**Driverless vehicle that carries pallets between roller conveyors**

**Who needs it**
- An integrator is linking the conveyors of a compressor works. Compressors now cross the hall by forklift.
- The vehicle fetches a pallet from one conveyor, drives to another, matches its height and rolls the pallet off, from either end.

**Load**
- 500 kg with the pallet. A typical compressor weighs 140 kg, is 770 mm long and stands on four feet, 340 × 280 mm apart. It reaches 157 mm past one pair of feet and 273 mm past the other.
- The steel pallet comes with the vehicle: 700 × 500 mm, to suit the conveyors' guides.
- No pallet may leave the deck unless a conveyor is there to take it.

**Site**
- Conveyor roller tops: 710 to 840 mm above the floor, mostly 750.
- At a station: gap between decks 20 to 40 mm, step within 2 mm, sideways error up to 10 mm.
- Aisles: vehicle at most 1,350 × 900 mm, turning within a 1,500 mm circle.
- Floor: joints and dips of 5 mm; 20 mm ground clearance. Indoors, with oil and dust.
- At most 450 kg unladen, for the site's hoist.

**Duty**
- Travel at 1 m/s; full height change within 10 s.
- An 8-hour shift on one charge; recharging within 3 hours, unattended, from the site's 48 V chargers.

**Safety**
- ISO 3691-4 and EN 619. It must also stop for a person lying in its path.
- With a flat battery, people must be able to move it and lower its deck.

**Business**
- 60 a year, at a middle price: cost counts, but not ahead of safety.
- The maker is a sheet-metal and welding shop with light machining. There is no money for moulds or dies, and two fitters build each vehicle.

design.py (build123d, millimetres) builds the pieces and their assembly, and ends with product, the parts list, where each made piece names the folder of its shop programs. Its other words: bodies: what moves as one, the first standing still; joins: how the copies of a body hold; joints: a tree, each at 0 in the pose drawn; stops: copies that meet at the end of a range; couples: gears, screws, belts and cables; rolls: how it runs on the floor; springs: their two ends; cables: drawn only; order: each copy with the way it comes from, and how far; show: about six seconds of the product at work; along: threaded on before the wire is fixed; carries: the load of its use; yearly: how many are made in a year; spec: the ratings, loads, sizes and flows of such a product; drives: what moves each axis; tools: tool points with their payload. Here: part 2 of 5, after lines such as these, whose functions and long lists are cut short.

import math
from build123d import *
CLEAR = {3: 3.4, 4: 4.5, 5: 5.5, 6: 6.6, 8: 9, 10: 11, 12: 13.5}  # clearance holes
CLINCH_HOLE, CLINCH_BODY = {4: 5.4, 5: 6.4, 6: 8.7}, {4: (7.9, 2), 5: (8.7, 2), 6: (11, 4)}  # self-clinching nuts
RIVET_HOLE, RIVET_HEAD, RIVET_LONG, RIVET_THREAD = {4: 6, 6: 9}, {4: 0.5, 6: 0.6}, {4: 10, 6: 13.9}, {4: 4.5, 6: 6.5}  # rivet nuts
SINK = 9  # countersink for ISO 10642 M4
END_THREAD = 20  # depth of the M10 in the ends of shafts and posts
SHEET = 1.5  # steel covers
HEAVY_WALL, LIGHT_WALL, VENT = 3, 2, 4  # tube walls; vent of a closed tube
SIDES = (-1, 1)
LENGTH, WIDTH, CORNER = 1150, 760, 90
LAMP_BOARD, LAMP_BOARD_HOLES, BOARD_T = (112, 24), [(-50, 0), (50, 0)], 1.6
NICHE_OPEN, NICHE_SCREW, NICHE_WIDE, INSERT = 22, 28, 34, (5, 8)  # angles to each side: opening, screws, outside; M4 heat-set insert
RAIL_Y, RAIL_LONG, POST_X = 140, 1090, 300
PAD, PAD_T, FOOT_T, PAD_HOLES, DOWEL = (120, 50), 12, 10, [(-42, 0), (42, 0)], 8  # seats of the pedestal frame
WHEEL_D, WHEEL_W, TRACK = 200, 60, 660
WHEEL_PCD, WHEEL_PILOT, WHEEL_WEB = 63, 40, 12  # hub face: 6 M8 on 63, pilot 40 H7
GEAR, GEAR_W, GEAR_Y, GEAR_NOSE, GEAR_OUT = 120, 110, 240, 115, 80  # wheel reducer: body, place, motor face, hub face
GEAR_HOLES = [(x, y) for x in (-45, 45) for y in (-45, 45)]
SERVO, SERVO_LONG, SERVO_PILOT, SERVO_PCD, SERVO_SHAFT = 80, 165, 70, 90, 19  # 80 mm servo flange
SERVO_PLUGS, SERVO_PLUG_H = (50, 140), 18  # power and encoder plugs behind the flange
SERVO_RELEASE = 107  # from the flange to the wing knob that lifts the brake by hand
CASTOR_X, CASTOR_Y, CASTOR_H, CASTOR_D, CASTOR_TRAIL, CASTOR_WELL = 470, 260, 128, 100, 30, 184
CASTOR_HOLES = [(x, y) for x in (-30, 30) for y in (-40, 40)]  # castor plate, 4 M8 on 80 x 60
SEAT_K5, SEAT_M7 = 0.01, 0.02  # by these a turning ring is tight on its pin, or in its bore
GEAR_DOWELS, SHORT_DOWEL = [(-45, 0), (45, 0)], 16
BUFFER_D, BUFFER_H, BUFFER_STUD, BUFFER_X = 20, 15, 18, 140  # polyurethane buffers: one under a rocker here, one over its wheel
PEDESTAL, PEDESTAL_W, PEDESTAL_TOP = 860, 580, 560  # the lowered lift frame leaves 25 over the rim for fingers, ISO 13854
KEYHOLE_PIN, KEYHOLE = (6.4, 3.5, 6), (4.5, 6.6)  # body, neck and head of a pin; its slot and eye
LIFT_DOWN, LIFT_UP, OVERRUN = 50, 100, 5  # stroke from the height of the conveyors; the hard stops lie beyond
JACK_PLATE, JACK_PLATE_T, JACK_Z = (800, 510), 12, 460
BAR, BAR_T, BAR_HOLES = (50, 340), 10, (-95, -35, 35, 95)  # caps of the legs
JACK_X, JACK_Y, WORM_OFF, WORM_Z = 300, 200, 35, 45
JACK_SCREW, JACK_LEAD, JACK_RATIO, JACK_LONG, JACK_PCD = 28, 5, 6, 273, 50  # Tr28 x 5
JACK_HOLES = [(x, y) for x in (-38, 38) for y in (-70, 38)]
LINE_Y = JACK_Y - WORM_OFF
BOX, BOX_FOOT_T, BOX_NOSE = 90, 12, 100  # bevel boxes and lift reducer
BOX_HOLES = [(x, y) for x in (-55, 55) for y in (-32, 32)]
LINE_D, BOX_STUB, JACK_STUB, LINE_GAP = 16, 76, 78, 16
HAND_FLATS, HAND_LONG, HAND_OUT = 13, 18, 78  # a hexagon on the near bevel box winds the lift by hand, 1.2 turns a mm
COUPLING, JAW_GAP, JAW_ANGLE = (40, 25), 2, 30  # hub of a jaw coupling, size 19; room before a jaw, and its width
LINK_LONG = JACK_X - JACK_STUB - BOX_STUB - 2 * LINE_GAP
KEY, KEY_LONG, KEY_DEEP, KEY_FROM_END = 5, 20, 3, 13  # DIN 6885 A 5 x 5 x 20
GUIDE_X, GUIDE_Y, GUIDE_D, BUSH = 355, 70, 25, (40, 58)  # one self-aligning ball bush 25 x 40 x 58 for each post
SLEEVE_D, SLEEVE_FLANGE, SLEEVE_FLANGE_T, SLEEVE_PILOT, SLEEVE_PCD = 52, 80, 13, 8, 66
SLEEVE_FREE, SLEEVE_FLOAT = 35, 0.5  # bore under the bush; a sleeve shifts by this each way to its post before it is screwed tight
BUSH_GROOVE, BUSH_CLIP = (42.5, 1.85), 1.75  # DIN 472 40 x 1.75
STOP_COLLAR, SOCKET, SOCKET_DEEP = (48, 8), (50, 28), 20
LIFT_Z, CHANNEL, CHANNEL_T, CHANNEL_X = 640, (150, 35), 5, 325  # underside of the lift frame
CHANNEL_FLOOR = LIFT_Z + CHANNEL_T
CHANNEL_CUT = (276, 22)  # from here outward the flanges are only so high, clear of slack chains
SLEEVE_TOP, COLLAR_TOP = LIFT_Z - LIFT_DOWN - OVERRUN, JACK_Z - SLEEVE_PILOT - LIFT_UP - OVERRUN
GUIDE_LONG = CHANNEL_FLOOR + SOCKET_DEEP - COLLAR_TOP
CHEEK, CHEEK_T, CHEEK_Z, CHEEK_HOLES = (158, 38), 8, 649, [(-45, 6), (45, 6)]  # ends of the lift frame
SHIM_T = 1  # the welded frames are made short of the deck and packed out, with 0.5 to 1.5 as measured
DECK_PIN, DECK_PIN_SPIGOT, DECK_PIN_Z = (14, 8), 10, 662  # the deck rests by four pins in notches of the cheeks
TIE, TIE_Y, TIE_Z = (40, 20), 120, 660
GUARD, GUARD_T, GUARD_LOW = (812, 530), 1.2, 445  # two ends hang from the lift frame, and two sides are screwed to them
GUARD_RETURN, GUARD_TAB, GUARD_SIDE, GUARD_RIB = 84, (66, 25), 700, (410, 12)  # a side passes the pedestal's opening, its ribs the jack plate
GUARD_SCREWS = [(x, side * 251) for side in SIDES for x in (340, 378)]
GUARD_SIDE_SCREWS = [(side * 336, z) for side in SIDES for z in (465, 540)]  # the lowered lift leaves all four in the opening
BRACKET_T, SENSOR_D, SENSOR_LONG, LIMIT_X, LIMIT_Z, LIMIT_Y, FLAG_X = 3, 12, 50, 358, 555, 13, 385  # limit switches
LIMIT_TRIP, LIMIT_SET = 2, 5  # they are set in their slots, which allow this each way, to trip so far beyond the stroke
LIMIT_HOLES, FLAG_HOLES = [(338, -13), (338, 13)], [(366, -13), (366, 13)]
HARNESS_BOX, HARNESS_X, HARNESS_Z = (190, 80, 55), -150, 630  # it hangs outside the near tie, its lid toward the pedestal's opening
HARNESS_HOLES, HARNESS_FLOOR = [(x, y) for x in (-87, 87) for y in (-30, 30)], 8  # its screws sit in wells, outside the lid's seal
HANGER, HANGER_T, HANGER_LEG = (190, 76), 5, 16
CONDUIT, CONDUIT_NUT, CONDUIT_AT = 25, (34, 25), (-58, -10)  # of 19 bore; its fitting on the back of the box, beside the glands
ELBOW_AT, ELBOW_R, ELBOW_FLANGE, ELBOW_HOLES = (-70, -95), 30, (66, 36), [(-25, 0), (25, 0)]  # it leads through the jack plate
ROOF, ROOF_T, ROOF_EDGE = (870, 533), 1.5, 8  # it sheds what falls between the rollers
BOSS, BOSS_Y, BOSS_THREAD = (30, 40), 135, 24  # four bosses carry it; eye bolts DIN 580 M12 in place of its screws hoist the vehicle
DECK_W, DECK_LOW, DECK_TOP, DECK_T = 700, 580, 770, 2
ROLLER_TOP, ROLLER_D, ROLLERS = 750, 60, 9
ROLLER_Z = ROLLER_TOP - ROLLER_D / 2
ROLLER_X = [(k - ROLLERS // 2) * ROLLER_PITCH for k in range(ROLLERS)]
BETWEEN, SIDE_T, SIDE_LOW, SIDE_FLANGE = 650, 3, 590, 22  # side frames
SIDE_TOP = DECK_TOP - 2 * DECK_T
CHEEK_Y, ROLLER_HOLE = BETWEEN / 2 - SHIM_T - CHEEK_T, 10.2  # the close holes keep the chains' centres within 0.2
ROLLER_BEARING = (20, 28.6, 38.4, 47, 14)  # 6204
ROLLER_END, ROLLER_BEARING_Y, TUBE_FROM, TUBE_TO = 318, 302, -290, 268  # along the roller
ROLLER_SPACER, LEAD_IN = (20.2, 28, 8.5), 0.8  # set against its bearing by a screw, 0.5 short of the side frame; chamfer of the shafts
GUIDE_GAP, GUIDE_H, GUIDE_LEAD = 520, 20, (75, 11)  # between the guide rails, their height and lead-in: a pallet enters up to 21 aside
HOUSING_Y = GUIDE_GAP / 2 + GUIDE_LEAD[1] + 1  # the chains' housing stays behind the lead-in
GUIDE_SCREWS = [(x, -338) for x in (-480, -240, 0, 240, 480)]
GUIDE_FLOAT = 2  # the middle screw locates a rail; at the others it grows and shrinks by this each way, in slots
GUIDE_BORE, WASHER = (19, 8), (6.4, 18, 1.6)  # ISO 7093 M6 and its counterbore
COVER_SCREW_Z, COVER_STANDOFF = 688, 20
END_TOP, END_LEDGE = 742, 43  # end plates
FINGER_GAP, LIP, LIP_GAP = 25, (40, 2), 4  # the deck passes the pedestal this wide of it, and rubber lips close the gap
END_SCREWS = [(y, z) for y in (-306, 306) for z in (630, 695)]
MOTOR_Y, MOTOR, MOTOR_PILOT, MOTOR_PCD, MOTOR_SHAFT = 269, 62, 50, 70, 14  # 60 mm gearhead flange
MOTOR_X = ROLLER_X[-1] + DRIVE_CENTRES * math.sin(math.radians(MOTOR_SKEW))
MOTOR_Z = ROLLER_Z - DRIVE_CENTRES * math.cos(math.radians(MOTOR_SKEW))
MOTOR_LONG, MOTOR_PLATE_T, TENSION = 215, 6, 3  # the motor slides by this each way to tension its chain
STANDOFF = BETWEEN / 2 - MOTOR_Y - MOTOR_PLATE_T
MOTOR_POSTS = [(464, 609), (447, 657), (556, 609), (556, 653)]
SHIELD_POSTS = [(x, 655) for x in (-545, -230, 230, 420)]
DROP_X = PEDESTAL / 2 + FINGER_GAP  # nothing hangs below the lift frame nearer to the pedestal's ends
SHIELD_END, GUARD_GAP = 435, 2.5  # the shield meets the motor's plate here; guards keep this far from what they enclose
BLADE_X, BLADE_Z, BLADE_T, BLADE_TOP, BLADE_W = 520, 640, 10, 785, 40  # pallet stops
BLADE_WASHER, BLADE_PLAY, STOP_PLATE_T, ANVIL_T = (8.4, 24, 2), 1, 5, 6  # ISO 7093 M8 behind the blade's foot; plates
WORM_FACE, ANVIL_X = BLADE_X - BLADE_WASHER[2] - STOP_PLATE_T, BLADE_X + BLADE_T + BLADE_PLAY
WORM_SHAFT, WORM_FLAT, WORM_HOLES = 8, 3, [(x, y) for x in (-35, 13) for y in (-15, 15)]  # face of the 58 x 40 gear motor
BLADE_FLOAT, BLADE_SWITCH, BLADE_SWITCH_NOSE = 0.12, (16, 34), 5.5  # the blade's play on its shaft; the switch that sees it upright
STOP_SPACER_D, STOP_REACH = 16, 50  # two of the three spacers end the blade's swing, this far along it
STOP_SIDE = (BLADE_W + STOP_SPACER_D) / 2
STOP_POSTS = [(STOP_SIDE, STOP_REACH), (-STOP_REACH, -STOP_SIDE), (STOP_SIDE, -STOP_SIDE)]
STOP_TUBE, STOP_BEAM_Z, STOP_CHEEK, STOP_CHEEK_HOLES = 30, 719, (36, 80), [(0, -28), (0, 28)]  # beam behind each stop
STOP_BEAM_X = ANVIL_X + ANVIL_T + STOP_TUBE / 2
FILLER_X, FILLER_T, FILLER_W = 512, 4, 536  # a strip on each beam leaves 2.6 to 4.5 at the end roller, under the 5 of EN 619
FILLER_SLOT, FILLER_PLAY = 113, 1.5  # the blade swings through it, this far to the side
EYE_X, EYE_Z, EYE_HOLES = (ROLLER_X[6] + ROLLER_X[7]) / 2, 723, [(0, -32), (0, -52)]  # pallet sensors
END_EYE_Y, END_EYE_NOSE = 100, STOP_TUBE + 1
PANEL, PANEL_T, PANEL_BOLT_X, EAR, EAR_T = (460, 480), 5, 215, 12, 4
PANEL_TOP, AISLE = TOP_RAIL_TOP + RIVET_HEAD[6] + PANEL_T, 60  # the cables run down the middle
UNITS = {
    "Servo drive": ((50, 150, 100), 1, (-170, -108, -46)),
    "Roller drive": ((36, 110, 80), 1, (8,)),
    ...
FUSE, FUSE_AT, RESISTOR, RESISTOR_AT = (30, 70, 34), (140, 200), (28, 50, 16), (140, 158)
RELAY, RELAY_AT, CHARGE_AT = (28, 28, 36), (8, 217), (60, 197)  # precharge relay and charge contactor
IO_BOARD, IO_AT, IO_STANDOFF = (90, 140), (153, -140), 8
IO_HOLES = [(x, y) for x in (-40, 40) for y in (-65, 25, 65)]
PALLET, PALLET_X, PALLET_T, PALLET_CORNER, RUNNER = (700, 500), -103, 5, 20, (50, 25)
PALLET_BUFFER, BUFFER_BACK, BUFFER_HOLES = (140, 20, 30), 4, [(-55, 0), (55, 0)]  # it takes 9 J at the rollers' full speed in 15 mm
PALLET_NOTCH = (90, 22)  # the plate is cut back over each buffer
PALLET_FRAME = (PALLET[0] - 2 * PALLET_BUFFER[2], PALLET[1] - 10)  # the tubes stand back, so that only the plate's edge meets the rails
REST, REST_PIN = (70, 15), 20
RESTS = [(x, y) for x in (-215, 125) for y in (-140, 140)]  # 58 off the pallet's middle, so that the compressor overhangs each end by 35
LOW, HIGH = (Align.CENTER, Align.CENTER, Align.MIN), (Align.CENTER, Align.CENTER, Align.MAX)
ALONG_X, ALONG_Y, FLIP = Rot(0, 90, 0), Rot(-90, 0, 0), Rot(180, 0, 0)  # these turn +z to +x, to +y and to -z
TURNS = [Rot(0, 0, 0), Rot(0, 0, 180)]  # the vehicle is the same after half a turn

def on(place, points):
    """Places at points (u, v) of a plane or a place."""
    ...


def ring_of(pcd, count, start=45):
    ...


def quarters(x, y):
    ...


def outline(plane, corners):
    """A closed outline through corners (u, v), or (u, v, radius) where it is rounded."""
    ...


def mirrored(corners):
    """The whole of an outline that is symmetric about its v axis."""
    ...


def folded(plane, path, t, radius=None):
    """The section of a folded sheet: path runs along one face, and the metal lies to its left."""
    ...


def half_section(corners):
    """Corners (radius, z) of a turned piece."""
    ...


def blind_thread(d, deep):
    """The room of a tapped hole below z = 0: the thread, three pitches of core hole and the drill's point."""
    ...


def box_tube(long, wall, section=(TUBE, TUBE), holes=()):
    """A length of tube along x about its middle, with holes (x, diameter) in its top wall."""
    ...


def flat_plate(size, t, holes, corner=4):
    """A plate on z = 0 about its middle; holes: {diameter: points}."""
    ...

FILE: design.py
# ======== Electrical plate


def unit_places(name):
    (_, deep, _), side, xs = UNITS[name]
    return [Pos(x, side * (AISLE + EAR + deep / 2), PANEL_TOP) * TURNS[side < 0] for x in xs]


def ear_holes(case):
    """Two M4 on a diagonal."""
    return [(side * (case[0] / 2 - 8), side * (case[1] + EAR) / 2) for side in SIDES]


FUSE_PLACE, RESISTOR_PLACE, RELAY_PLACE = (Pos(*at, PANEL_TOP) * Rot(0, 0, 90) for at in (FUSE_AT, RESISTOR_AT, RELAY_AT))
CHARGE_PLACE = Pos(*CHARGE_AT, PANEL_TOP)
UNIT_SCREWS = ([hole for name, (case, *_) in UNITS.items() for at in unit_places(name) for hole in on(at, ear_holes(case))]
               + on(FUSE_PLACE, ear_holes(FUSE)) + on(RESISTOR_PLACE, ear_holes(RESISTOR))
               + on(RELAY_PLACE, ear_holes(RELAY)) + on(CHARGE_PLACE, ear_holes(UNITS["Contactor"][0])))
IO_FEET = on(Pos(*IO_AT, PANEL_TOP), IO_HOLES)


def make_electrical_plate():
    spots = lambda places: [(at.position.X, at.position.Y) for at in places]
    return flat_plate(PANEL, PANEL_T, {4: spots(UNIT_SCREWS), 3: spots(IO_FEET), CLEAR[6]: quarters(PANEL_BOLT_X, RAIL_Y)}, corner=10)


def make_io_board():
    return flat_plate(IO_BOARD, BOARD_T, {3.2: IO_HOLES}, corner=2)


# ======== Lift

LINES = TURNS[::-1]  # the near and the far line of shafts
JACKS = [line * Pos(side * JACK_X, JACK_Y) for line in LINES for side in SIDES]
BEVELS = [line * Pos(0, LINE_Y) for line in LINES]
GUIDES = quarters(GUIDE_X, GUIDE_Y)
BOSSES = quarters(EYE_X, BOSS_Y)
TIE_FACE, GUARD_FACE = Plane.XZ.offset(TIE_Y + TIE[0] / 2), Plane.XZ.offset(GUARD[1] / 2)
JAW_LONG = LINE_GAP - JAW_GAP


def make_jack_plate():
    x, y = JACK_PLATE[0] / 2, JACK_PLATE[1] / 2
    waist = [(JACK_X - 85, LINE_Y + BOX / 2 + 5, 10), (JACK_X - 60, y, 10), (JACK_X + 60, y, 10), (x, LINE_Y, 20)]
    with BuildPart() as plate:
        extrude(outline(Plane.XY, mirrored([(u, -v, r) for u, v, r in waist] + waist[::-1])), JACK_PLATE_T)
        with BuildSketch():
            with Locations(*quarters(155, LINE_Y - 10), (170, -75), (170, 75), (-160, 30)):
                RectangleRounded(130, 64, 12)  # windows for cables and air
            with Locations((x, 0)):
                RectangleRounded(2 * (x - FLAG_X + 5), 4 * LIMIT_Y + 12, 4)  # the limit flag dips in here
            with Locations(*quarters(JACK_X + JAW_LONG / 2, JACK_Y)):
                SlotCenterToCenter(JAW_LONG, 42)  # a jack slides into its coupling, and out of it
            holes = {SLEEVE_D + 2 * SLEEVE_FLOAT: GUIDES, CLEAR[10]: [(side * POST_X, y) for side in SIDES for y in BAR_HOLES],
                     8: [hole for at in JACKS for hole in on(at, JACK_HOLES)]
                     + [hole for at in BEVELS + [Rot(0, 0, 90)] for hole in on(at, BOX_HOLES)],
                     6 + 2 * SLEEVE_FLOAT: [hole for at in GUIDES for hole in on(Pos(*at), ring_of(SLEEVE_PCD, 4))],
                     5: LIMIT_HOLES, 4: on(Pos(*ELBOW_AT), ELBOW_HOLES), CONDUIT - 3: [ELBOW_AT]}
            for d, places in holes.items():
                with Locations(*places):
                    Circle(d / 2)
        extrude(amount=JACK_PLATE_T, mode=Mode.SUBTRACT)
    return plate.part


KEY_SEATS = [(side * (LINK_LONG / 2 - KEY_FROM_END), 0, LINE_D / 2 - KEY_DEEP) for side in SIDES]


def make_link_shaft():
    with BuildPart() as shaft:
        Cylinder(LINE_D / 2 - 0.005, LINK_LONG, rotation=(0, 90, 0))  # h6
        chamfer(shaft.edges().filter_by(GeomType.CIRCLE), 0.8)
        with BuildSketch(*[Plane(seat) for seat in KEY_SEATS]):
            SlotOverall(KEY_LONG, KEY)
        extrude(amount=KEY, mode=Mode.SUBTRACT)
    return shaft.part


BUSH_HIGH = SLEEVE_TOP - JACK_Z - 6
BUSH_LOW = BUSH_HIGH - BUSH[1]


def make_guide_sleeve():
    r, rim, bore, free, top = SLEEVE_D / 2, SLEEVE_FLANGE / 2, BUSH[0] / 2, SLEEVE_FREE / 2, SLEEVE_TOP - JACK_Z
    corners = [(free, 0.8 - SLEEVE_PILOT), (free + 0.8, -SLEEVE_PILOT), (r - 0.8, -SLEEVE_PILOT), (r, 0.8 - SLEEVE_PILOT), (r, 0),
               (rim - 0.5, 0), (rim, 0.5), (rim, SLEEVE_FLANGE_T - 0.5), (rim - 0.5, SLEEVE_FLANGE_T), (r, SLEEVE_FLANGE_T),
               (r, top - 0.8), (r - 0.8, top), (bore + 0.8, top), (bore, top - 0.8), (bore, BUSH_LOW), (free, BUSH_LOW)]
    with BuildPart() as sleeve:
        revolve(half_section(corners))
        with Locations((0, 0, BUSH_HIGH)):
            Cylinder(BUSH_GROOVE[0] / 2, BUSH_GROOVE[1], align=LOW, mode=Mode.SUBTRACT)
        with Locations(*ring_of(SLEEVE_PCD, 4)):
            Hole(6 / 2)
    return sleeve.part


def make_guide_post():
    with BuildPart() as post:
        Cylinder(GUIDE_D / 2, GUIDE_LONG, align=LOW)
        chamfer(post.edges().filter_by(GeomType.CIRCLE), 1)
        with Locations(FLIP, Pos(0, 0, GUIDE_LONG)):
            add(blind_thread(10, END_THREAD), mode=Mode.SUBTRACT)
    return post.part


def make_post_collar():
    with BuildPart() as collar:
        Cylinder(STOP_COLLAR[0] / 2, STOP_COLLAR[1], align=LOW)
        chamfer(collar.edges().filter_by(GeomType.CIRCLE), 0.8)
        Hole(CLEAR[10] / 2)
    return collar.part


def make_post_socket():
    r, bore, top = SOCKET[0] / 2, GUIDE_D / 2 + 0.01, SOCKET[1]
    corners = [(bore + 0.8, 0), (r, 0), (r, top - 1), (r - 1, top), (CLEAR[10] / 2, top),
               (CLEAR[10] / 2, SOCKET_DEEP), (bore, SOCKET_DEEP), (bore, 0.8)]
    with BuildPart() as socket:
        revolve(half_section(corners))  # all four seats are bored in one set-up, once the frame is welded
    return socket.part


def make_lift_channel():
    left, right = CHANNEL_X - CHANNEL[0] / 2, CHANNEL_X + CHANNEL[0] / 2
    holes = {CLEAR[8]: [hole for side in SIDES for hole in on(Pos(JACK_X, side * JACK_Y), ring_of(JACK_PCD, 4))], GUIDE_D + 7: GUIDES[1::2],
             5: FLAG_HOLES + GUARD_SCREWS + on(Pos(EYE_X, 0), EYE_HOLES)}
    with BuildPart() as channel:  # the screws' holes of both channels are drilled in one jig, once the frame is welded
        extrude(folded(Plane.XZ, [(left, CHANNEL[1]), (left, 0), (right, 0), (right, CHANNEL[1])], CHANNEL_T), CHEEK_Y, both=True)
        with BuildSketch(Plane.YZ):
            with Locations(*[(side * CHEEK_Y, CHANNEL[1]) for side in SIDES]):
                RectangleRounded(2 * (CHEEK_Y - CHANNEL_CUT[0]), 2 * (CHANNEL[1] - CHANNEL_CUT[1]), 5)
        extrude(amount=right, mode=Mode.SUBTRACT)
        for d, places in holes.items():
            with Locations(*places):
                Hole(d / 2)
    return channel.part


def notched_cheek(t, hole):
    """A plate in the outline of a cheek, with a flared notch for the deck's pin."""
    x, floor, top = DECK_PIN[0] / 2 + 0.5, DECK_PIN_Z - DECK_PIN[0] / 2 - CHEEK_Z, CHEEK[1] / 2
    with BuildPart() as cheek:
        add(flat_plate(CHEEK, t, {hole: CHEEK_HOLES}))
        extrude(outline(Plane.XY, mirrored([(x, floor, 2), (x, top - 5), (x + 4, top)])), t, mode=Mode.SUBTRACT)
    return cheek.part


def make_lift_cheek():
    return notched_cheek(CHEEK_T, 8)


def make_cheek_shim():
    return notched_cheek(SHIM_T, CLEAR[8])


def make_lift_tie():
    return box_tube(2 * CHANNEL_X - CHANNEL[0], LIGHT_WALL, TIE, [(0, VENT)])


def make_harness_hanger():
    with BuildPart() as hanger:
        add(flat_plate(HANGER, HANGER_T, {4: HARNESS_HOLES}))
        with BuildSketch():
            with Locations((0, TIE_Z - TIE[1] / 2 - HARNESS_Z)):  # glands and conduit pass between its legs, under the tie
                RectangleRounded(HANGER[0] - 2 * HANGER_LEG, HANGER[1], 5, align=(Align.CENTER, Align.MAX))
        extrude(amount=HANGER_T, mode=Mode.SUBTRACT)
    return hanger.part


def make_lifting_boss():
    with BuildPart() as boss:
        Cylinder(BOSS[0] / 2, BOSS[1], align=LOW)
        with Locations((0, 0, BOSS[1])):
            add(blind_thread(12, BOSS_THREAD), mode=Mode.SUBTRACT)
    return boss.part


def make_finger_guard():
    x, y, neck = GUARD[0] / 2, GUARD[1] / 2 - GUARD_T, LIFT_Z - 2 * GUARD_T
    start = x - GUARD_RETURN
    with BuildPart() as guard:
        extrude(folded(Plane.YZ.offset(start), [(GUARD_TAB[1] - y, LIFT_Z), (-y, LIFT_Z), (-y, GUARD_LOW)], GUARD_T), GUARD_TAB[0])
        mirror(about=Plane.XZ)
        extrude(folded(Plane.XY.offset(GUARD_LOW), [(start, -y), (x, -y), (x, y), (start, y)], GUARD_T), neck - GUARD_LOW)
        with Locations(*on(Plane.XY.offset(LIFT_Z), GUARD_SCREWS)):
            Hole(CLEAR[5] / 2, 4)
        with Locations(*on(Plane.XZ, GUARD_SIDE_SCREWS[2:])):
            Hole(CLINCH_HOLE[4] / 2)
    return guard.part


def make_guard_side():
    y, top, (long, rib) = -GUARD[1] / 2, LIFT_Z - 2 * GUARD_T, GUARD_RIB
    with BuildPart() as side:
        extrude(outline(GUARD_FACE, mirrored([(GUARD_SIDE / 2, GUARD_LOW + 2 * GUARD_T), (GUARD_SIDE / 2, top - 2 * GUARD_T)])), -GUARD_T)
        extrude(folded(Plane.YZ, [(y + rib, top), (y, top), (y, GUARD_LOW), (y + rib, GUARD_LOW)], GUARD_T), long / 2, both=True)
        with Locations(*on(GUARD_FACE, GUARD_SIDE_SCREWS)):
            Hole(CLEAR[5] / 2, 4)
    return side.part


def make_limit_bracket():
    with BuildPart() as bracket:
        extrude(folded(Plane.XZ, [(LIMIT_X - 30, JACK_Z), (LIMIT_X, JACK_Z), (LIMIT_X, LIMIT_Z + LIMIT_SET + 15)], BRACKET_T), 2 * LIMIT_Y, both=True)
        with Locations(*on(Plane.XY.offset(JACK_Z), LIMIT_HOLES)):
            Hole(CLEAR[5] / 2, 5)
        with BuildSketch(Plane.YZ.offset(LIMIT_X)):
            with Locations(*[(side * LIMIT_Y, LIMIT_Z) for side in SIDES]):
                SlotCenterToCenter(2 * LIMIT_SET, SENSOR_D + 0.4, rotation=90)
        extrude(amount=-BRACKET_T, mode=Mode.SUBTRACT)
    return bracket.part


def make_limit_flag():
    x = FLAG_X + BRACKET_T
    with BuildPart() as flag:  # just beyond the stroke its long edge leaves one switch, or its short edge covers the other
        extrude(folded(Plane.XZ, [(x, LIMIT_Z - LIFT_UP - LIMIT_TRIP), (x, LIFT_Z), (x - 32, LIFT_Z)], BRACKET_T), 2 * LIMIT_Y, both=True)
        with Locations((FLAG_X, 0, LIMIT_Z + LIFT_DOWN + LIMIT_TRIP)):
            Box(20, 4 * LIMIT_Y, LIFT_Z, align=(Align.CENTER, Align.MIN, Align.MAX), mode=Mode.SUBTRACT)
        with Locations(*on(Plane.XY.offset(LIFT_Z), FLAG_HOLES)):
            Hole(CLEAR[5] / 2, 5)
    return flag.part


def make_eye_bracket():
    path = [(-62, CHANNEL_FLOOR), (-18, CHANNEL_FLOOR), (-18, EYE_Z - BRACKET_T), (16, EYE_Z - BRACKET_T)]
    with BuildPart() as bracket:
        extrude(folded(Plane.YZ, path, BRACKET_T), 14, both=True)
        with Locations(*on(Plane.XY.offset(CHANNEL_FLOOR), EYE_HOLES)):
            Hole(CLEAR[5] / 2, 5)
        with Locations((0, 0, EYE_Z)):
            Hole(SENSOR_D / 2, 5)  # M12 x 1
    return bracket.part


def make_drip_roof():
    y = ROOF[1] / 2 - ROOF_T
    with BuildPart() as roof:
        extrude(folded(Plane.YZ, [(-y, -ROOF_EDGE), (-y, 0), (y, 0), (y, -ROOF_EDGE)], ROOF_T), ROOF[0] / 2, both=True)
        with BuildSketch():
            with Locations(*[turn * Pos(EYE_X, -2) for turn in TURNS]):
                RectangleRounded(34, 44, 3)  # for a pallet sensor's bracket; the channel below is its gutter
            with Locations(*BOSSES):
                Circle(CLEAR[12] / 2)
        extrude(amount=ROOF_T, mode=Mode.SUBTRACT)
    return roof.part


# ======== Roller deck

WEB, DECK_SIDE, DECK_END = Plane.XZ.offset(BETWEEN / 2 + SIDE_T), Plane.XZ.offset(DECK_W / 2), Plane.YZ.offset(LENGTH / 2)
ROLLER_HOLES = [(x, ROLLER_Z) for x in ROLLER_X]
CHEEK_BOLTS = [(side * CHANNEL_X + u, CHEEK_Z + v) for side in SIDES for u, v in CHEEK_HOLES]
DECK_PINS = [(side * CHANNEL_X, DECK_PIN_Z) for side in SIDES]
MOTOR_AT = Pos(MOTOR_X, MOTOR_Y, MOTOR_Z) * ALONG_Y
WORM_AT = Plane.YZ.offset(WORM_FACE).location * Pos(0, BLADE_Z)
STOP_CHEEKS = [(side * (ANVIL_X + STOP_CHEEK[0] / 2), STOP_BEAM_Z) for side in SIDES]
STOP_BOLTS = [(x + u, z + v) for x, z in STOP_CHEEKS for u, v in STOP_CHEEK_HOLES]
POST_FACE = Plane.XZ.offset(STANDOFF - BETWEEN / 2)  # the motor's plate and the chain shield lie against this


def make_side_frame():
    x, y, out = LENGTH / 2 - DECK_T, -BETWEEN / 2, -BETWEEN / 2 - SIDE_FLANGE
    with BuildPart() as frame:
        extrude(folded(Plane.YZ, [(out, SIDE_LOW), (y, SIDE_LOW), (y, SIDE_TOP), (out, SIDE_TOP)], SIDE_T), x - 2 * SIDE_T, both=True)
        extrude(folded(Plane.XY.offset(615), [(-x, y + 30), (-x, y - SIDE_T), (x, y - SIDE_T), (x, y + 30)], SIDE_T), 95)
        with BuildSketch(WEB):
            with Locations(*ROLLER_HOLES):
                Circle(ROLLER_HOLE / 2)
            with Locations(*DECK_PINS):
                Circle(DECK_PIN_SPIGOT / 2 + 0.1)
            with Locations(*CHEEK_BOLTS, *STOP_BOLTS):
                Circle(CLEAR[8] / 2)
            with Locations((0, COVER_SCREW_Z)):
                Circle(CLINCH_HOLE[6] / 2)
            with Locations(*[(-u, v) for u, v in SHIELD_POSTS]):
                Circle(CLEAR[6] / 2)
            with Locations(*[(-u, v) for u, v in MOTOR_POSTS]):
                SlotCenterToCenter(2 * TENSION, CLEAR[6], rotation=90)
            with Locations((-120, 666), (120, 666)):
                RectangleRounded(180, 40, 16)  # the chains are oiled through these
        extrude(amount=-SIDE_T, mode=Mode.SUBTRACT)
        with Locations(*on(Plane.XY.offset(SIDE_TOP), GUIDE_SCREWS)):
            Hole(CLINCH_HOLE[6] / 2, 5)
        with Locations(*on(Plane.YZ, END_SCREWS[:2])):
            Hole(CLINCH_HOLE[5] / 2)
    return frame.part


def make_deck_pin():
    r, long, spigot = DECK_PIN[0] / 2, DECK_PIN[1], DECK_PIN_SPIGOT / 2
    corners = [(0, -SIDE_T), (spigot - 1, -SIDE_T), (spigot, 1 - SIDE_T), (spigot, 0), (r, 0), (r, long - 0.8), (r - 0.8, long), (0, long)]
    with BuildPart() as pin:
        revolve(half_section(corners))
    return pin.part


def make_deck_side():
    x, y, top = LENGTH / 2, -DECK_W / 2, DECK_TOP - DECK_T
    with BuildPart() as cover:
        extrude(folded(Plane.YZ, [(-BETWEEN / 2, top), (y, top), (y, DECK_LOW), (-PEDESTAL_W / 2 - FINGER_GAP, DECK_LOW)], DECK_T),
                x - 2 * DECK_T, both=True)
        path = [(-x, y + SIDE_FLANGE), (-x, y), (x, y), (x, y + SIDE_FLANGE)]
        extrude(folded(Plane.XY.offset(DECK_LOW + 2 * DECK_T), path, DECK_T), top - DECK_LOW - 4 * DECK_T)
        with Locations(*on(Plane.XY.offset(top), GUIDE_SCREWS), *on(DECK_SIDE, [(0, COVER_SCREW_Z)])):
            Hole(CLEAR[6] / 2, 5)
    return cover.part


def deck_openings(gap):
    """What passes through the wall of the chains' housing: the rollers, and the stops' beams."""
    with BuildSketch(Plane.XZ) as openings:
        with Locations(*ROLLER_HOLES):
            Circle(ROLLER_D / 2 + gap)
        with Locations(*[(side * (STOP_BEAM_X + STOP_TUBE / 2), STOP_BEAM_Z) for side in SIDES]):
            RectangleRounded(2 * (STOP_TUBE + gap), STOP_TUBE + 2 * gap, 4)
    return openings.sketch


def make_chain_guard():
    lip = -HOUSING_Y
    with BuildPart() as guard:
        extrude(folded(Plane.YZ, [(lip, ROLLER_Z + 1), (lip, DECK_TOP), (-DECK_W / 2, DECK_TOP)], DECK_T), LENGTH / 2 - DECK_T - 1, both=True)
        extrude(deck_openings(GUARD_GAP), DECK_W, both=True, mode=Mode.SUBTRACT)
        with Locations(*on(Plane.XY.offset(DECK_TOP), GUIDE_SCREWS)):
            Hole(CLEAR[6] / 2, 5)
    return guard.part


def make_chain_shield():
    rear, top, low, toe = 3 * SIDE_T - LENGTH / 2, ROLLER_Z - 2, LIFT_Z + 2 * DECK_T, SIDE_LOW - 2 * DECK_T
    face, out = BETWEEN / 2 - STANDOFF - DECK_T, BETWEEN / 2 - GUARD_GAP
    inner, outer = (CHANNEL_X + side * (CHEEK[0] / 2 + GUARD_GAP) for side in SIDES)
    with BuildPart() as shield:  # it closes the chains' housing below the rollers' axes
        extrude(outline(POST_FACE, [(rear, low), (SHIELD_END, low), (SHIELD_END, top), (rear, top)]), DECK_T)
        for start, end in ((rear, -outer), (-inner, inner), (outer, SHIELD_END - 2 * DECK_T)):  # the floor, beside the lift frame's channels
            extrude(folded(Plane.YZ.offset(start), [(face, low + DECK_T), (face, LIFT_Z), (out, LIFT_Z)], DECK_T), end - start)
        step = [(outer, LIFT_Z), (DROP_X, LIFT_Z), (DROP_X, toe)]  # down behind the motor's sprocket
        extrude(folded(Plane.XZ.offset(-out), step, DECK_T), out - face - 3 * DECK_T)
        extrude(deck_openings(GUARD_GAP), DECK_W, both=True, mode=Mode.SUBTRACT)
        with BuildSketch(POST_FACE):
            with Locations(*[(side * CHANNEL_X, LIFT_Z) for side in SIDES]):  # a tongue reaches into each channel of the lift frame
                Rectangle(CHANNEL[0], 4 * CHANNEL_T)
                with GridLocations(CHANNEL[0] - CHANNEL_T, 0, 2, 1):
                    RectangleRounded(CHANNEL_T + 2 * GUARD_GAP, 2 * (CHANNEL[1] + GUARD_GAP), 2)
            with Locations(*SHIELD_POSTS):
                Circle(CLEAR[6] / 2)
        extrude(amount=DECK_T, mode=Mode.SUBTRACT)
    return shield.part


def make_guide_rail():
    x, inner = LENGTH / 2, -GUIDE_GAP / 2
    corners = [(x, -DECK_W / 2, 4), (x, inner - GUIDE_LEAD[1], 6), (x - GUIDE_LEAD[0], inner, 60)]
    with BuildPart() as rail:
        extrude(outline(Plane.XY, mirrored(corners)), GUIDE_H)
        with Locations((0, GUIDE_SCREWS[0][1], GUIDE_H)):
            CounterBoreHole(CLEAR[6] / 2, GUIDE_BORE[0] / 2, GUIDE_BORE[1])
        for wide, deep in (GUIDE_BORE, (CLEAR[6], GUIDE_H)):
            with BuildSketch(Plane.XY.offset(GUIDE_H)):
                with Locations(*[at for at in GUIDE_SCREWS if at[0]]):
                    SlotCenterToCenter(2 * GUIDE_FLOAT, wide)
            extrude(amount=-deep, mode=Mode.SUBTRACT)
    return rail.part

def make_deck_end():
    x, y, mouth = LENGTH / 2, BETWEEN / 2 + SIDE_T - 0.5, HOUSING_Y - 2
    face = [(y, DECK_LOW + 2 * DECK_T), (y, SIDE_TOP + 1), (mouth + 2, SIDE_TOP + 1, 3), (mouth + 2, END_TOP - 8, 1.5),
            (mouth - 2, END_TOP - 8, 1.5), (mouth - 2, END_TOP - 2 * DECK_T)]
    with BuildPart() as end:
        extrude(outline(DECK_END, mirrored(face)), -DECK_T)
        extrude(folded(Plane.XZ, [(PEDESTAL / 2 + FINGER_GAP, DECK_LOW), (x, DECK_LOW), (x, BLADE_Z)], DECK_T),
                PEDESTAL_W / 2 + FINGER_GAP - 1, both=True)
        extrude(folded(Plane.XZ, [(x, BLADE_Z), (x, END_TOP), (x - END_LEDGE, END_TOP)], DECK_T), mouth - 2, both=True)
        with Locations(*on(DECK_END, END_SCREWS)):
            Hole(CLEAR[5] / 2, 5)
        with Locations((STOP_BEAM_X, END_EYE_Y, END_TOP)):
            Hole(SENSOR_D / 2 + 2, 5)
    return end.part


def make_roller_tube():
    with BuildPart() as tube:
        with BuildSketch(Plane.XY.offset(TUBE_FROM)):
            Circle(ROLLER_D / 2)
            Circle(ROLLER_D / 2 - LIGHT_WALL, mode=Mode.SUBTRACT)
        extrude(amount=TUBE_TO - TUBE_FROM)
    return tube.part


def make_roller_cap():
    r, spigot, seat, bore = ROLLER_D / 2, ROLLER_D / 2 - LIGHT_WALL - 0.1, (ROLLER_BEARING[3] - SEAT_M7) / 2, 21
    neck, floor = ROLLER_END + TUBE_FROM, ROLLER_END - ROLLER_BEARING_Y
    corners = [(seat + 0.6, 0), (r - 1, 0), (r, 1), (r, neck), (spigot, neck), (spigot, neck + 7), (spigot - 1, neck + 8),
               (bore, neck + 8), (bore, floor), (seat, floor), (seat, 0.6)]
    with BuildPart() as cap:
        revolve(half_section(corners))  # 6204, M7
    return cap.part


def make_roller_shaft():
    with BuildPart() as shaft:
        Cylinder(ROLLER_BEARING[0] / 2, BETWEEN)
        chamfer(shaft.edges().filter_by(GeomType.CIRCLE), LEAD_IN)
        with Locations(FLIP, Pos()):
            with Locations((0, 0, BETWEEN / 2)):
                add(blind_thread(10, END_THREAD), mode=Mode.SUBTRACT)
    return shaft.part


SPACER_SCREW = Pos(0, ROLLER_SPACER[1] / 2, ROLLER_SPACER[2] / 2) * ALONG_Y


def make_roller_spacer():
    with BuildPart() as spacer:
        Cylinder(ROLLER_SPACER[1] / 2, ROLLER_SPACER[2], align=LOW)
        Hole(ROLLER_SPACER[0] / 2)
        chamfer(spacer.edges().filter_by(GeomType.CIRCLE), 0.4)
        with Locations(SPACER_SCREW):
            Hole(4 / 2, 6)
    return spacer.part


def make_motor_plate():
    left, right, top = SHIELD_END + 3, LENGTH / 2 - 2 * SIDE_T, ROLLER_Z - 2 - TENSION
    with BuildPart() as plate:
        extrude(outline(POST_FACE, [(DROP_X, SIDE_LOW, 4), (right, SIDE_LOW, 4), (right, top), (left, top),
                                    (left, LIFT_Z + TENSION, 4), (DROP_X, LIFT_Z + TENSION, 4)]), MOTOR_PLATE_T)
        extrude(deck_openings(GUARD_GAP + TENSION), DECK_W, both=True, mode=Mode.SUBTRACT)
        with Locations(*on(POST_FACE, MOTOR_POSTS)):
            Hole(CLEAR[6] / 2, 10)
        with Locations(MOTOR_AT):
            Hole(MOTOR_PILOT / 2 + 0.2, 10)
            with Locations(*ring_of(MOTOR_PCD, 4)):
                Hole(CLEAR[5] / 2, 10)
    return plate.part


# ======== Pallet stops: a blade swings between its motor's plate and an anvil, which takes the pallet's push to the side frames


def make_stop_beam():
    with BuildPart() as beam:
        add(box_tube(2 * CHEEK_Y, HEAVY_WALL, (STOP_TUBE, STOP_TUBE), [(END_EYE_Y, SENSOR_D)]))  # M12 x 1
        with Locations(Pos(END_EYE_Y, 0, -STOP_TUBE / 2) * FLIP):
            Hole(SENSOR_D / 2 + 0.5, HEAVY_WALL + 1)
    return beam.part


def make_nip_filler():
    with BuildPart() as filler:
        with BuildSketch():
            with Locations((FILLER_X, 0)):
                Rectangle(STOP_BEAM_X - FILLER_X, FILLER_W, align=(Align.MIN, Align.CENTER))
            with Locations((BLADE_X + BLADE_T / 2, BLADE_W / 2 + FILLER_PLAY)):
                RectangleRounded(BLADE_T + 2 * FILLER_PLAY, BLADE_W / 2 + FILLER_PLAY + FILLER_SLOT, 1,
                                 align=(Align.CENTER, Align.MAX), mode=Mode.SUBTRACT)
            with Locations((STOP_BEAM_X, END_EYE_Y)):
                Circle(SENSOR_D / 2 + 3, mode=Mode.SUBTRACT)
        extrude(amount=FILLER_T)
    return filler.part


def make_stop_cheek():
    return flat_plate(STOP_CHEEK, CHEEK_T, {8: STOP_CHEEK_HOLES})


def make_stop_shim():
    return flat_plate(STOP_CHEEK, SHIM_T, {CLEAR[8]: STOP_CHEEK_HOLES})


def make_stop_anvil():
    side, reach, top = STOP_SIDE + 10, STOP_REACH + 10, STOP_BEAM_Z + STOP_TUBE / 2 - BLADE_Z
    corners = [(side, top, 2), (-side, top, 2), (-side, reach, 20), (-reach, -16, 20), (-reach, -side, 8), (side, -side, 8)]
    with BuildPart() as anvil:
        extrude(outline(Plane.XY, corners), ANVIL_T)
        with Locations(*STOP_POSTS):
            Hole(CLEAR[5] / 2)
    return anvil.part


def make_stop_spacer():
    with BuildPart() as spacer:
        Cylinder(STOP_SPACER_D / 2, ANVIL_X - WORM_FACE - STOP_PLATE_T, align=LOW)
        chamfer(spacer.edges().filter_by(GeomType.CIRCLE), 0.4)
        Hole(CLEAR[5] / 2)
    return spacer.part


def make_stop_plate():
    side, reach = STOP_SIDE + 10, STOP_REACH + 10
    corners = [(side, reach, 8), (16, reach, 8), (-44, 24, 8), (-reach, -16, 20), (-reach, -side, 8), (side, -side, 8)]
    with BuildPart() as plate:
        extrude(outline(Plane.XY, corners), STOP_PLATE_T)
        Hole(14 / 2)  # for the motor's bush
        with Locations(*STOP_POSTS):
            Hole(5 / 2)
        with Locations(BLADE_SWITCH):
            Hole(SENSOR_D / 2)  # M12 x 1
        with Locations(*on(Plane.XY.offset(STOP_PLATE_T), WORM_HOLES)):
            CounterSinkHole(CLEAR[4] / 2, SINK / 2, counter_sink_angle=90)
    return plate.part


def make_stop_blade():
    with BuildPart() as blade:
        extrude(outline(Plane.XY, mirrored([(BLADE_W / 2, -22, 15), (BLADE_W / 2, BLADE_TOP - BLADE_Z, 10)])), BLADE_T)
        with BuildSketch():  # it floats on the shaft's flat, so that a pallet lays it on the anvil and bends no shaft
            Circle(WORM_SHAFT / 2 + BLADE_FLOAT)
            with Locations((WORM_FLAT + BLADE_FLOAT, 0)):
                Rectangle(WORM_SHAFT, WORM_SHAFT, align=(Align.MIN, Align.CENTER), mode=Mode.SUBTRACT)
        extrude(amount=BLADE_T, mode=Mode.SUBTRACT)
    return blade.part


# ======== Pallet


def make_pallet_plate():
    with BuildPart() as plate:
        add(flat_plate(PALLET, PALLET_T, {REST_PIN + 0.4: [(x - PALLET_X, y) for x, y in RESTS]}, corner=PALLET_CORNER))
        with BuildSketch():
            with GridLocations(PALLET[0], 0, 2, 1):
                RectangleRounded(2 * PALLET_NOTCH[1], PALLET_NOTCH[0], 8)
        extrude(amount=PALLET_T, mode=Mode.SUBTRACT)
    return plate.part


def make_pallet_runner():
    return box_tube(PALLET_FRAME[0] - 2 * RUNNER[0], LIGHT_WALL, RUNNER, [(0, VENT)])


def make_pallet_end():
    with BuildPart() as tube:
        add(box_tube(PALLET_FRAME[1], LIGHT_WALL, RUNNER))
        with Locations(*on(Pos(0, RUNNER[0] / 2) * ALONG_Y, BUFFER_HOLES)):
            Hole(RIVET_HOLE[6] / 2, LIGHT_WALL + 1)
    return tube.part


def make_pallet_buffer_back():
    with BuildPart() as back:
        add(flat_plate(PALLET_BUFFER[:2], BUFFER_BACK, {CLEAR[6]: BUFFER_HOLES}, corner=2))
        with Locations(*on(FLIP, BUFFER_HOLES)):
            Hole(RIVET_HOLE[6] / 2 + 1, RIVET_HEAD[6])
    return back.part


def make_pallet_buffer():
    with BuildPart() as buffer:
        add(flat_plate(PALLET_BUFFER[:2], PALLET_BUFFER[2] - BUFFER_BACK, {12: BUFFER_HOLES}, corner=2))
    return buffer.part


def make_pallet_rest():
    r, pin, top = REST[0] / 2, REST_PIN / 2, REST[1]
    corners = [(0, -PALLET_T), (pin - 1, -PALLET_T), (pin, 1 - PALLET_T), (pin, 0), (r, 0), (r, top - 1), (r - 1, top),
               (pin, top), (pin, top + 14), (pin - 4, top + 22), (0, top + 22)]
    with BuildPart() as rest:  # its pin centres a foot of the load
        revolve(half_section(corners))
    return rest.part


# ======== Standard parts


def screw(corners, socket, deep):
    """A screw from its half section, with a hexagon socket."""
    with BuildPart() as part:
        revolve(half_section(corners))
        with BuildSketch(Plane.XY.offset(corners[-1][1])):
            RegularPolygon(socket / 2, 6, major_radius=False)
        extrude(amount=-deep, mode=Mode.SUBTRACT)
    return part.part


def make_cap_screw(d, long):
    head, socket = {3: (5.5, 2.5), 4: (7, 3), 5: (8.5, 4), 6: (10, 5), 8: (13, 6), 10: (16, 8), 12: (18, 10)}[d]  # ISO 4762
    return screw([(0, -long), (d / 2, -long), (d / 2, 0), (head / 2, 0), (head / 2, d), (0, d)], socket, d / 2)


def make_button_screw(d, long):
    head, socket = {3: (5.7, 2), 4: (7.6, 2.5), 5: (9.5, 3), 6: (10.5, 4)}[d]  # ISO 7380
    return screw([(0, -long), (d / 2, -long), (d / 2, 0), (head / 2, 0), (head / 2, 0.15 * d), (0.4 * d, 0.55 * d), (0, 0.55 * d)], socket, 0.35 * d)


def make_countersunk_screw(d, long):
    return screw([(0, -long), (d / 2, -long), (d / 2, -0.62 * d), (1.12 * d, 0), (0, 0)], 0.625 * d, 0.45 * d)  # ISO 10642


def make_set_screw(d, long):
    return screw([(0, -long), (0.38 * d, -long), (d / 2, 0.12 * d - long), (d / 2, 0), (0, 0)], d / 2, 0.4 * long)  # ISO 4026


def make_ring(inside, outside, long):
    """A bearing's ring, a bush or a washer."""
    with BuildPart() as ring:
        Cylinder(outside / 2, long, align=LOW)
        Hole(inside / 2)
    return ring.part


def make_clinch_nut(d):
    with BuildPart() as nut:
        Cylinder(CLINCH_BODY[d][0] / 2, CLINCH_BODY[d][1], align=LOW)
        Cylinder(CLINCH_HOLE[d] / 2, 0.9, align=HIGH)
        Hole(d / 2)
    return nut.part


def make_standoff(d, long, flats, stud):
    with BuildPart() as standoff:
        with BuildSketch():
            RegularPolygon(flats / 2, 6, major_radius=False)
        extrude(amount=long)
        Cylinder(d / 2, stud, align=HIGH)
        with Locations((0, 0, long)):
            Hole(d / 2, 2 * d)
    return standoff.part


def make_long_standoff():
    with BuildPart() as standoff:
        with BuildSketch():
            RegularPolygon(10 / 2, 6, major_radius=False)
        extrude(amount=STANDOFF)
        with Locations((0, 0, 0), (0, 0, STANDOFF)):
            Hole(6 / 2, 16)
    return standoff.part


def make_rivet_nut(d):
    body = RIVET_HOLE[d] / 2
    with BuildPart() as nut:  # the collar that forms behind the wall when it is set is left off
        revolve(half_section([(0.6 * d, RIVET_HEAD[d]), (body + 0.45, RIVET_HEAD[d]), (body + 0.45, 0), (body, 0), (body, 0.4 - RIVET_LONG[d]),
                              (body - 0.4, -RIVET_LONG[d]), (d / 2, -RIVET_LONG[d]), (d / 2, RIVET_THREAD[d] - RIVET_LONG[d]),
                              (0.6 * d, RIVET_THREAD[d] - RIVET_LONG[d])]))
    return nut.part


def make_lip(long):
    with BuildPart() as lip:
        Box(long, *LIP, align=(Align.CENTER, Align.MAX, Align.MIN))
    return lip.part


def make_dowel(long=20):
    with BuildPart() as dowel:
        Cylinder(DOWEL / 2, long, align=LOW)
        chamfer(dowel.edges().filter_by(GeomType.CIRCLE), 0.8)
    return dowel.part


def make_insert():
    with BuildPart() as insert:
        Cylinder(INSERT[0] / 2, INSERT[1], align=HIGH)
        Hole(4 / 2)
    return insert.part


def make_keyhole_pin():
    (body, neck, head), grip = (d / 2 for d in KEYHOLE_PIN), 2 * SHEET + 0.3
    with BuildPart() as pin:
        revolve(half_section([(0, 0), (body, 0), (body, -SHEET), (neck, -SHEET), (neck, -grip), (head - 0.3, -grip), (head, -grip - 0.3),
                              (head, -grip - 1), (head - 0.8, -grip - 1.8), (0, -grip - 1.8)]))
    return pin.part


def make_key():
    with BuildPart() as key:
        with BuildSketch():
            SlotOverall(KEY_LONG, KEY)
        extrude(amount=KEY)
    return key.part


def make_bush_circlip():
    outer, lug, wide, gap, eye = BUSH_GROOVE[0] / 2, 5.8, 3.9, 7, 2.5  # DIN 472
    reach, across = outer - lug + eye, gap / 2 + eye
    turn = math.asin(across / reach)
    with BuildPart() as ring:
        with BuildSketch() as flat:
            Circle(outer + wide)
            with Locations((0, -0.2 * wide)):
                Circle(outer - 0.8 * wide, mode=Mode.SUBTRACT)
            with Locations(Rot(0, 0, math.degrees(turn)) * Pos(-gap / 4, -outer)):
                Rectangle(2 * eye + gap / 2, 2 * lug)
            mirror(about=Plane.YZ)
            Circle(outer, mode=Mode.INTERSECT)
            Rectangle(gap, 2 * outer, align=(Align.CENTER, Align.MAX), mode=Mode.SUBTRACT)
            fillet(flat.vertices(), 0.2 * wide)
            with Locations(*[(side * across, -reach * math.cos(turn)) for side in SIDES]):
                Circle(eye / 2, mode=Mode.SUBTRACT)
        extrude(amount=BUSH_CLIP)
    return ring.part


def make_buffer():
    with BuildPart() as buffer:
        Cylinder(BUFFER_D / 2, BUFFER_H, align=LOW)
        Cylinder(6 / 2, BUFFER_STUD, align=HIGH)
    return buffer.part


# ======== Bought drive units


def keyed_shaft(ends, d=LINE_D, key=KEY):
    """A shaft along x between two ends, with a key on top at each end that stands out of its housing."""
    with BuildPart() as shaft:
        with Locations(Pos(ends[0], 0) * ALONG_X):
            Cylinder(d / 2, ends[1] - ends[0], align=LOW)
        chamfer(shaft.edges().filter_by(GeomType.CIRCLE), 0.6)
        with BuildSketch():
            with Locations(*[(end - math.copysign(KEY_FROM_END, end), 0) for end in ends if abs(end) > 30]):
                SlotOverall(KEY_LONG, key)
        extrude(amount=d / 2 + key - KEY_DEEP)
    return shaft.part


def make_servo_motor():
    with BuildPart() as motor:
        with BuildSketch():
            RectangleRounded(SERVO, SERVO, 4)
        extrude(amount=-SERVO_LONG)
        with BuildSketch(Plane.XY.offset(-10)):
            with Locations(*quarters(SERVO / 2, SERVO / 2)):
                RectangleRounded(32, 32, 6)  # the screws and their key pass here
        extrude(amount=-SERVO_LONG, mode=Mode.SUBTRACT)
        with BuildSketch(Plane.XY.offset(-90), Plane.XY.offset(-125)):  # stator, brake and encoder cap
            Rectangle(2 * SERVO, 2 * SERVO)
            Rectangle(SERVO - 2, SERVO - 2, mode=Mode.SUBTRACT)
        extrude(amount=-1.5, mode=Mode.SUBTRACT)
        Cylinder(SERVO_PILOT / 2 - 0.01, 3, align=LOW)
        with Locations(*[Pos(0, SERVO / 2, -z) * ALONG_Y for z in SERVO_PLUGS]):
            Cylinder(10, SERVO_PLUG_H, align=LOW)
        with Locations(Pos(0, -SERVO / 2, -SERVO_RELEASE) * Rot(90, 0, 0)):
            Cylinder(7, 6, align=LOW)
            Box(28, 5, 16, align=LOW)
        Hole(SERVO_SHAFT / 2 + 0.05, 30.2)
        with Locations(*ring_of(SERVO_PCD, 4)):
            Hole(CLEAR[6] / 2, 11)
    return motor.part


def make_servo_shaft():
    with BuildPart() as shaft:
        add(keyed_shaft((-30, 35), SERVO_SHAFT, 6), rotation=(0, -90, 0))
    return shaft.part


def make_reducer_input():
    """The clamping hub and pinion shaft of a reducer, from the motor's face along +z."""
    with BuildPart() as hub:
        revolve(half_section([(SERVO_SHAFT / 2 + 0.5, 7), (20, 7), (20, 47), (10, 47), (10, 74.8), (0, 74.8),
                              (0, 37), (SERVO_SHAFT / 2, 37), (SERVO_SHAFT / 2, 7.5)]))
        with Locations((-7, 0, 7)):
            Box(11.6, 6, 30, align=LOW, mode=Mode.SUBTRACT)
        with Locations((14, 0, 7)):  # the slit, and the screw across it
            Box(14, 1.5, 30, align=LOW, mode=Mode.SUBTRACT)
            with Locations(Pos(0, 0, 13) * ALONG_Y):
                Cylinder(2.5, 4)
                with Locations((0, 0, 6)):
                    Cylinder(4.6, 20, align=LOW, mode=Mode.SUBTRACT)
                    Cylinder(4.2, 4, align=LOW)
    return hub.part


def motor_socket():
    """The room in a reducer for its input hub, the motor's pilot and screws."""
    with BuildPart() as room:
        revolve(half_section([(0, 0), (SERVO_PILOT / 2, 0), (SERVO_PILOT / 2, 4), (21, 4), (21, 47.2), (10.05, 47.2), (10.05, 85), (0, 85)]))
        with Locations(*ring_of(SERVO_PCD, 4)):
            Cylinder(6 / 2, 14, align=LOW)
        with Locations(Pos(14, 0, 20) * ALONG_Y):
            Cylinder(4, SERVO / 2 + 1, align=LOW)  # the key reaches the clamp screw here
    return room.part


WHEEL_MOTOR = Pos(-GEAR_NOSE, 0) * ALONG_X * Rot(0, 0, 180)
WHEEL_FACE = Pos(0, GEAR_OUT) * ALONG_Y
LIFT_MOTOR = Pos(BOX_NOSE, 0, WORM_Z) * Rot(0, -90, 0)


def make_wheel_reducer():
    with BuildPart() as housing:
        Box(GEAR, GEAR_W, GEAR)
        fillet(housing.edges().filter_by(Axis.Y), 6)
        with Locations(WHEEL_MOTOR):
            Box(SERVO, SERVO, 20, align=LOW)
            Cylinder(36, GEAR_NOSE - GEAR / 2, align=LOW)
        with Locations(ALONG_Y):
            Cylinder(50, GEAR_W + 6)  # bearing cover and lip seal
        with Locations(WHEEL_FACE):
            Cylinder(40.05, 100.2, align=HIGH, mode=Mode.SUBTRACT)
        with Locations(WHEEL_MOTOR):
            add(motor_socket(), mode=Mode.SUBTRACT)
        with Locations(*[hole for z in SIDES for hole in on(Pos(0, 0, z * GEAR / 2), GEAR_HOLES)]):
            Hole(8 / 2, 18)
        with Locations(*[hole for z in SIDES for hole in on(Pos(0, 0, z * GEAR / 2), GEAR_DOWELS)]):
            Hole(DOWEL / 2 + 0.01, 10)
    return housing.part


def make_wheel_reducer_output():
    with BuildPart() as output:
        revolve(half_section([(0, -100), (40, -100), (40, 0), (WHEEL_PILOT / 2 - 0.01, 0),
                              (WHEEL_PILOT / 2 - 0.01, 7), (WHEEL_PILOT / 2 - 1, 8), (0, 8)]))
        with Locations(*ring_of(WHEEL_PCD, 6, 30)):
            Hole(8 / 2, 17)
    return output.part


WHEEL_IN = TRACK / 2 - WHEEL_W / 2 - GEAR_Y - GEAR_OUT


def make_wheel_centre():
    bore, back, front = WHEEL_PILOT / 2, WHEEL_IN, WHEEL_IN + WHEEL_W
    with BuildPart() as centre:
        revolve(half_section([(bore + 1, 0), (78, 0, 4), (80, back), (85, back), (85, front),
                              (80, front), (78, WHEEL_WEB, 4), (bore, WHEEL_WEB), (bore, 1)]))
        with Locations(*ring_of(WHEEL_PCD, 6, 30)):
            Hole(CLEAR[8] / 2)
    return centre.part


def make_wheel_tyre():
    with BuildPart() as tyre:
        revolve(half_section([(85, WHEEL_IN), (WHEEL_D / 2, WHEEL_IN, 5), (WHEEL_D / 2, WHEEL_IN + WHEEL_W, 5), (85, WHEEL_IN + WHEEL_W)]))
    return tyre.part


CASTOR_AXLE = Pos(-CASTOR_TRAIL, 0, CASTOR_D / 2 - CASTOR_H) * ALONG_Y


def make_castor_plate():
    with BuildPart() as plate:
        with Locations((0, 0, -8)):
            add(flat_plate((85, 100), 8, {CLEAR[8]: CASTOR_HOLES}, corner=8))
        revolve(half_section([(0, -8), (36, -8), (36, -15.9), (10, -15.9), (10, -24), (0, -24)]))  # upper race and king pin
    return plate.part


def make_castor_fork():
    axle = CASTOR_D / 2 - CASTOR_H
    with BuildPart() as fork:
        extrude(outline(Plane.XZ, [(-36, -20), (32, -20), (-CASTOR_TRAIL + 8, axle - 15, 12), (-CASTOR_TRAIL - 17, axle - 10, 12)]), 33, both=True)
        with Locations((0, 0, -26)):
            Box(200, 60, 100, align=HIGH, mode=Mode.SUBTRACT)
        with Locations((0, 0, -16)):
            Cylinder(36, 8, align=HIGH)  # lower race
            Hole(10.05, 8.2)
        with Locations(CASTOR_AXLE):
            Cylinder(6, 70)
    return fork.part


def make_castor_wheel():
    half = [(6.05, 29.8), (12, 29.8), (12, 24), (38, 24), (40, 28), (CASTOR_D / 2, 28, 3), (CASTOR_D / 2, 4, 3), (20, 4)]
    with BuildPart() as wheel:
        revolve(half_section(half + [(r, -z, *rest) for r, z, *rest in reversed(half)]))
    return wheel.part


WORM = Pos(0, -WORM_OFF, WORM_Z)


def make_jack_housing():
    with BuildPart() as housing:
        with BuildSketch():
            with Locations((0, -16)):
                RectangleRounded(100, 132, 10)
            with Locations(*JACK_HOLES):
                Circle(CLEAR[8] / 2, mode=Mode.SUBTRACT)
        extrude(amount=BOX_FOOT_T)
        revolve(half_section([(0, -155), (20, -155), (20, 0), (42, 0), (42, 76, 4), (32, 76), (32, BOX, 2), (0, BOX)]))  # guard tube, wheel case, cap
        with Locations(WORM * ALONG_X):
            Cylinder(26, 90)
            Cylinder(16, 100)
            Cylinder(20.2, 50.4, mode=Mode.SUBTRACT)
            Hole(LINE_D / 2 + 0.05)
        with Locations((0, 0, -150)):
            Cylinder(JACK_SCREW / 2 + 0.05, 300, align=LOW, mode=Mode.SUBTRACT)
    return housing.part


def make_jack_worm():
    with BuildPart() as worm:
        add(keyed_shaft((-JACK_STUB, JACK_STUB)))
        Cylinder(20, 50, rotation=(0, 90, 0))
    return worm.part


def make_jack_screw():
    with BuildPart() as spindle:
        revolve(half_section([(0, 0), (35, 0), (35, -10), (19, -10), (19, -28), (JACK_SCREW / 2, -28),
                              (JACK_SCREW / 2, -JACK_LONG), (0, -JACK_LONG)]))
        with Locations(*ring_of(JACK_PCD, 4)):
            Hole(8 / 2, 11)
    return spindle.part


def gear_cube():
    """A footed cube for a through shaft along x and its bevel wheel."""
    with BuildPart() as cube:
        Box(BOX, BOX, BOX, align=LOW)
        chamfer(cube.edges().group_by(Axis.Z)[-1], 5)
        add(flat_plate((BOX + 42, BOX), BOX_FOOT_T, {CLEAR[8]: BOX_HOLES}))
        with Locations(Pos(0, 0, WORM_Z) * ALONG_X):
            Cylinder(24, BOX + 4)
            Cylinder(25.2, 40.4, mode=Mode.SUBTRACT)
            Hole(LINE_D / 2 + 0.05)
    return cube.part


def through_shaft(stub):
    with BuildPart() as shaft:
        add(keyed_shaft((-stub, stub)))
        Cylinder(25, 40, rotation=(0, 90, 0))
    return shaft.part


def make_bevel_housing(pinions=SIDES[:1]):
    with BuildPart() as housing:
        add(gear_cube())
        with Locations(*[Pos(0, side * BOX / 2, WORM_Z) * ALONG_Y for side in pinions]):
            Cylinder(24, 4)
            Hole(LINE_D / 2 + 0.05, 25)
    return housing.part


def make_hand_shaft():
    with BuildPart() as shaft:
        with Locations(Pos(25.2, 0) * ALONG_X):
            Cylinder(LINE_D / 2, HAND_OUT - HAND_LONG - 25.2, align=LOW)
        with BuildSketch(Plane.YZ.offset(HAND_OUT)):
            RegularPolygon(HAND_FLATS / 2, 6, major_radius=False)
        extrude(amount=-HAND_LONG)
    return shaft.part


def make_bevel_input():
    return keyed_shaft((25.2, (LINE_Y - LINE_GAP) / 2))


def make_bevel_output():
    return through_shaft(BOX_STUB)


def make_lift_reducer():
    with BuildPart() as housing:
        add(gear_cube(), rotation=(0, 0, 90))
        with Locations(LIFT_MOTOR):
            Box(SERVO, SERVO, 20, align=LOW)
            Cylinder(36, BOX_NOSE - BOX / 2, align=LOW)
            add(motor_socket(), mode=Mode.SUBTRACT)
    return housing.part


def make_lift_reducer_output():
    return through_shaft((LINE_Y - LINE_GAP) / 2)
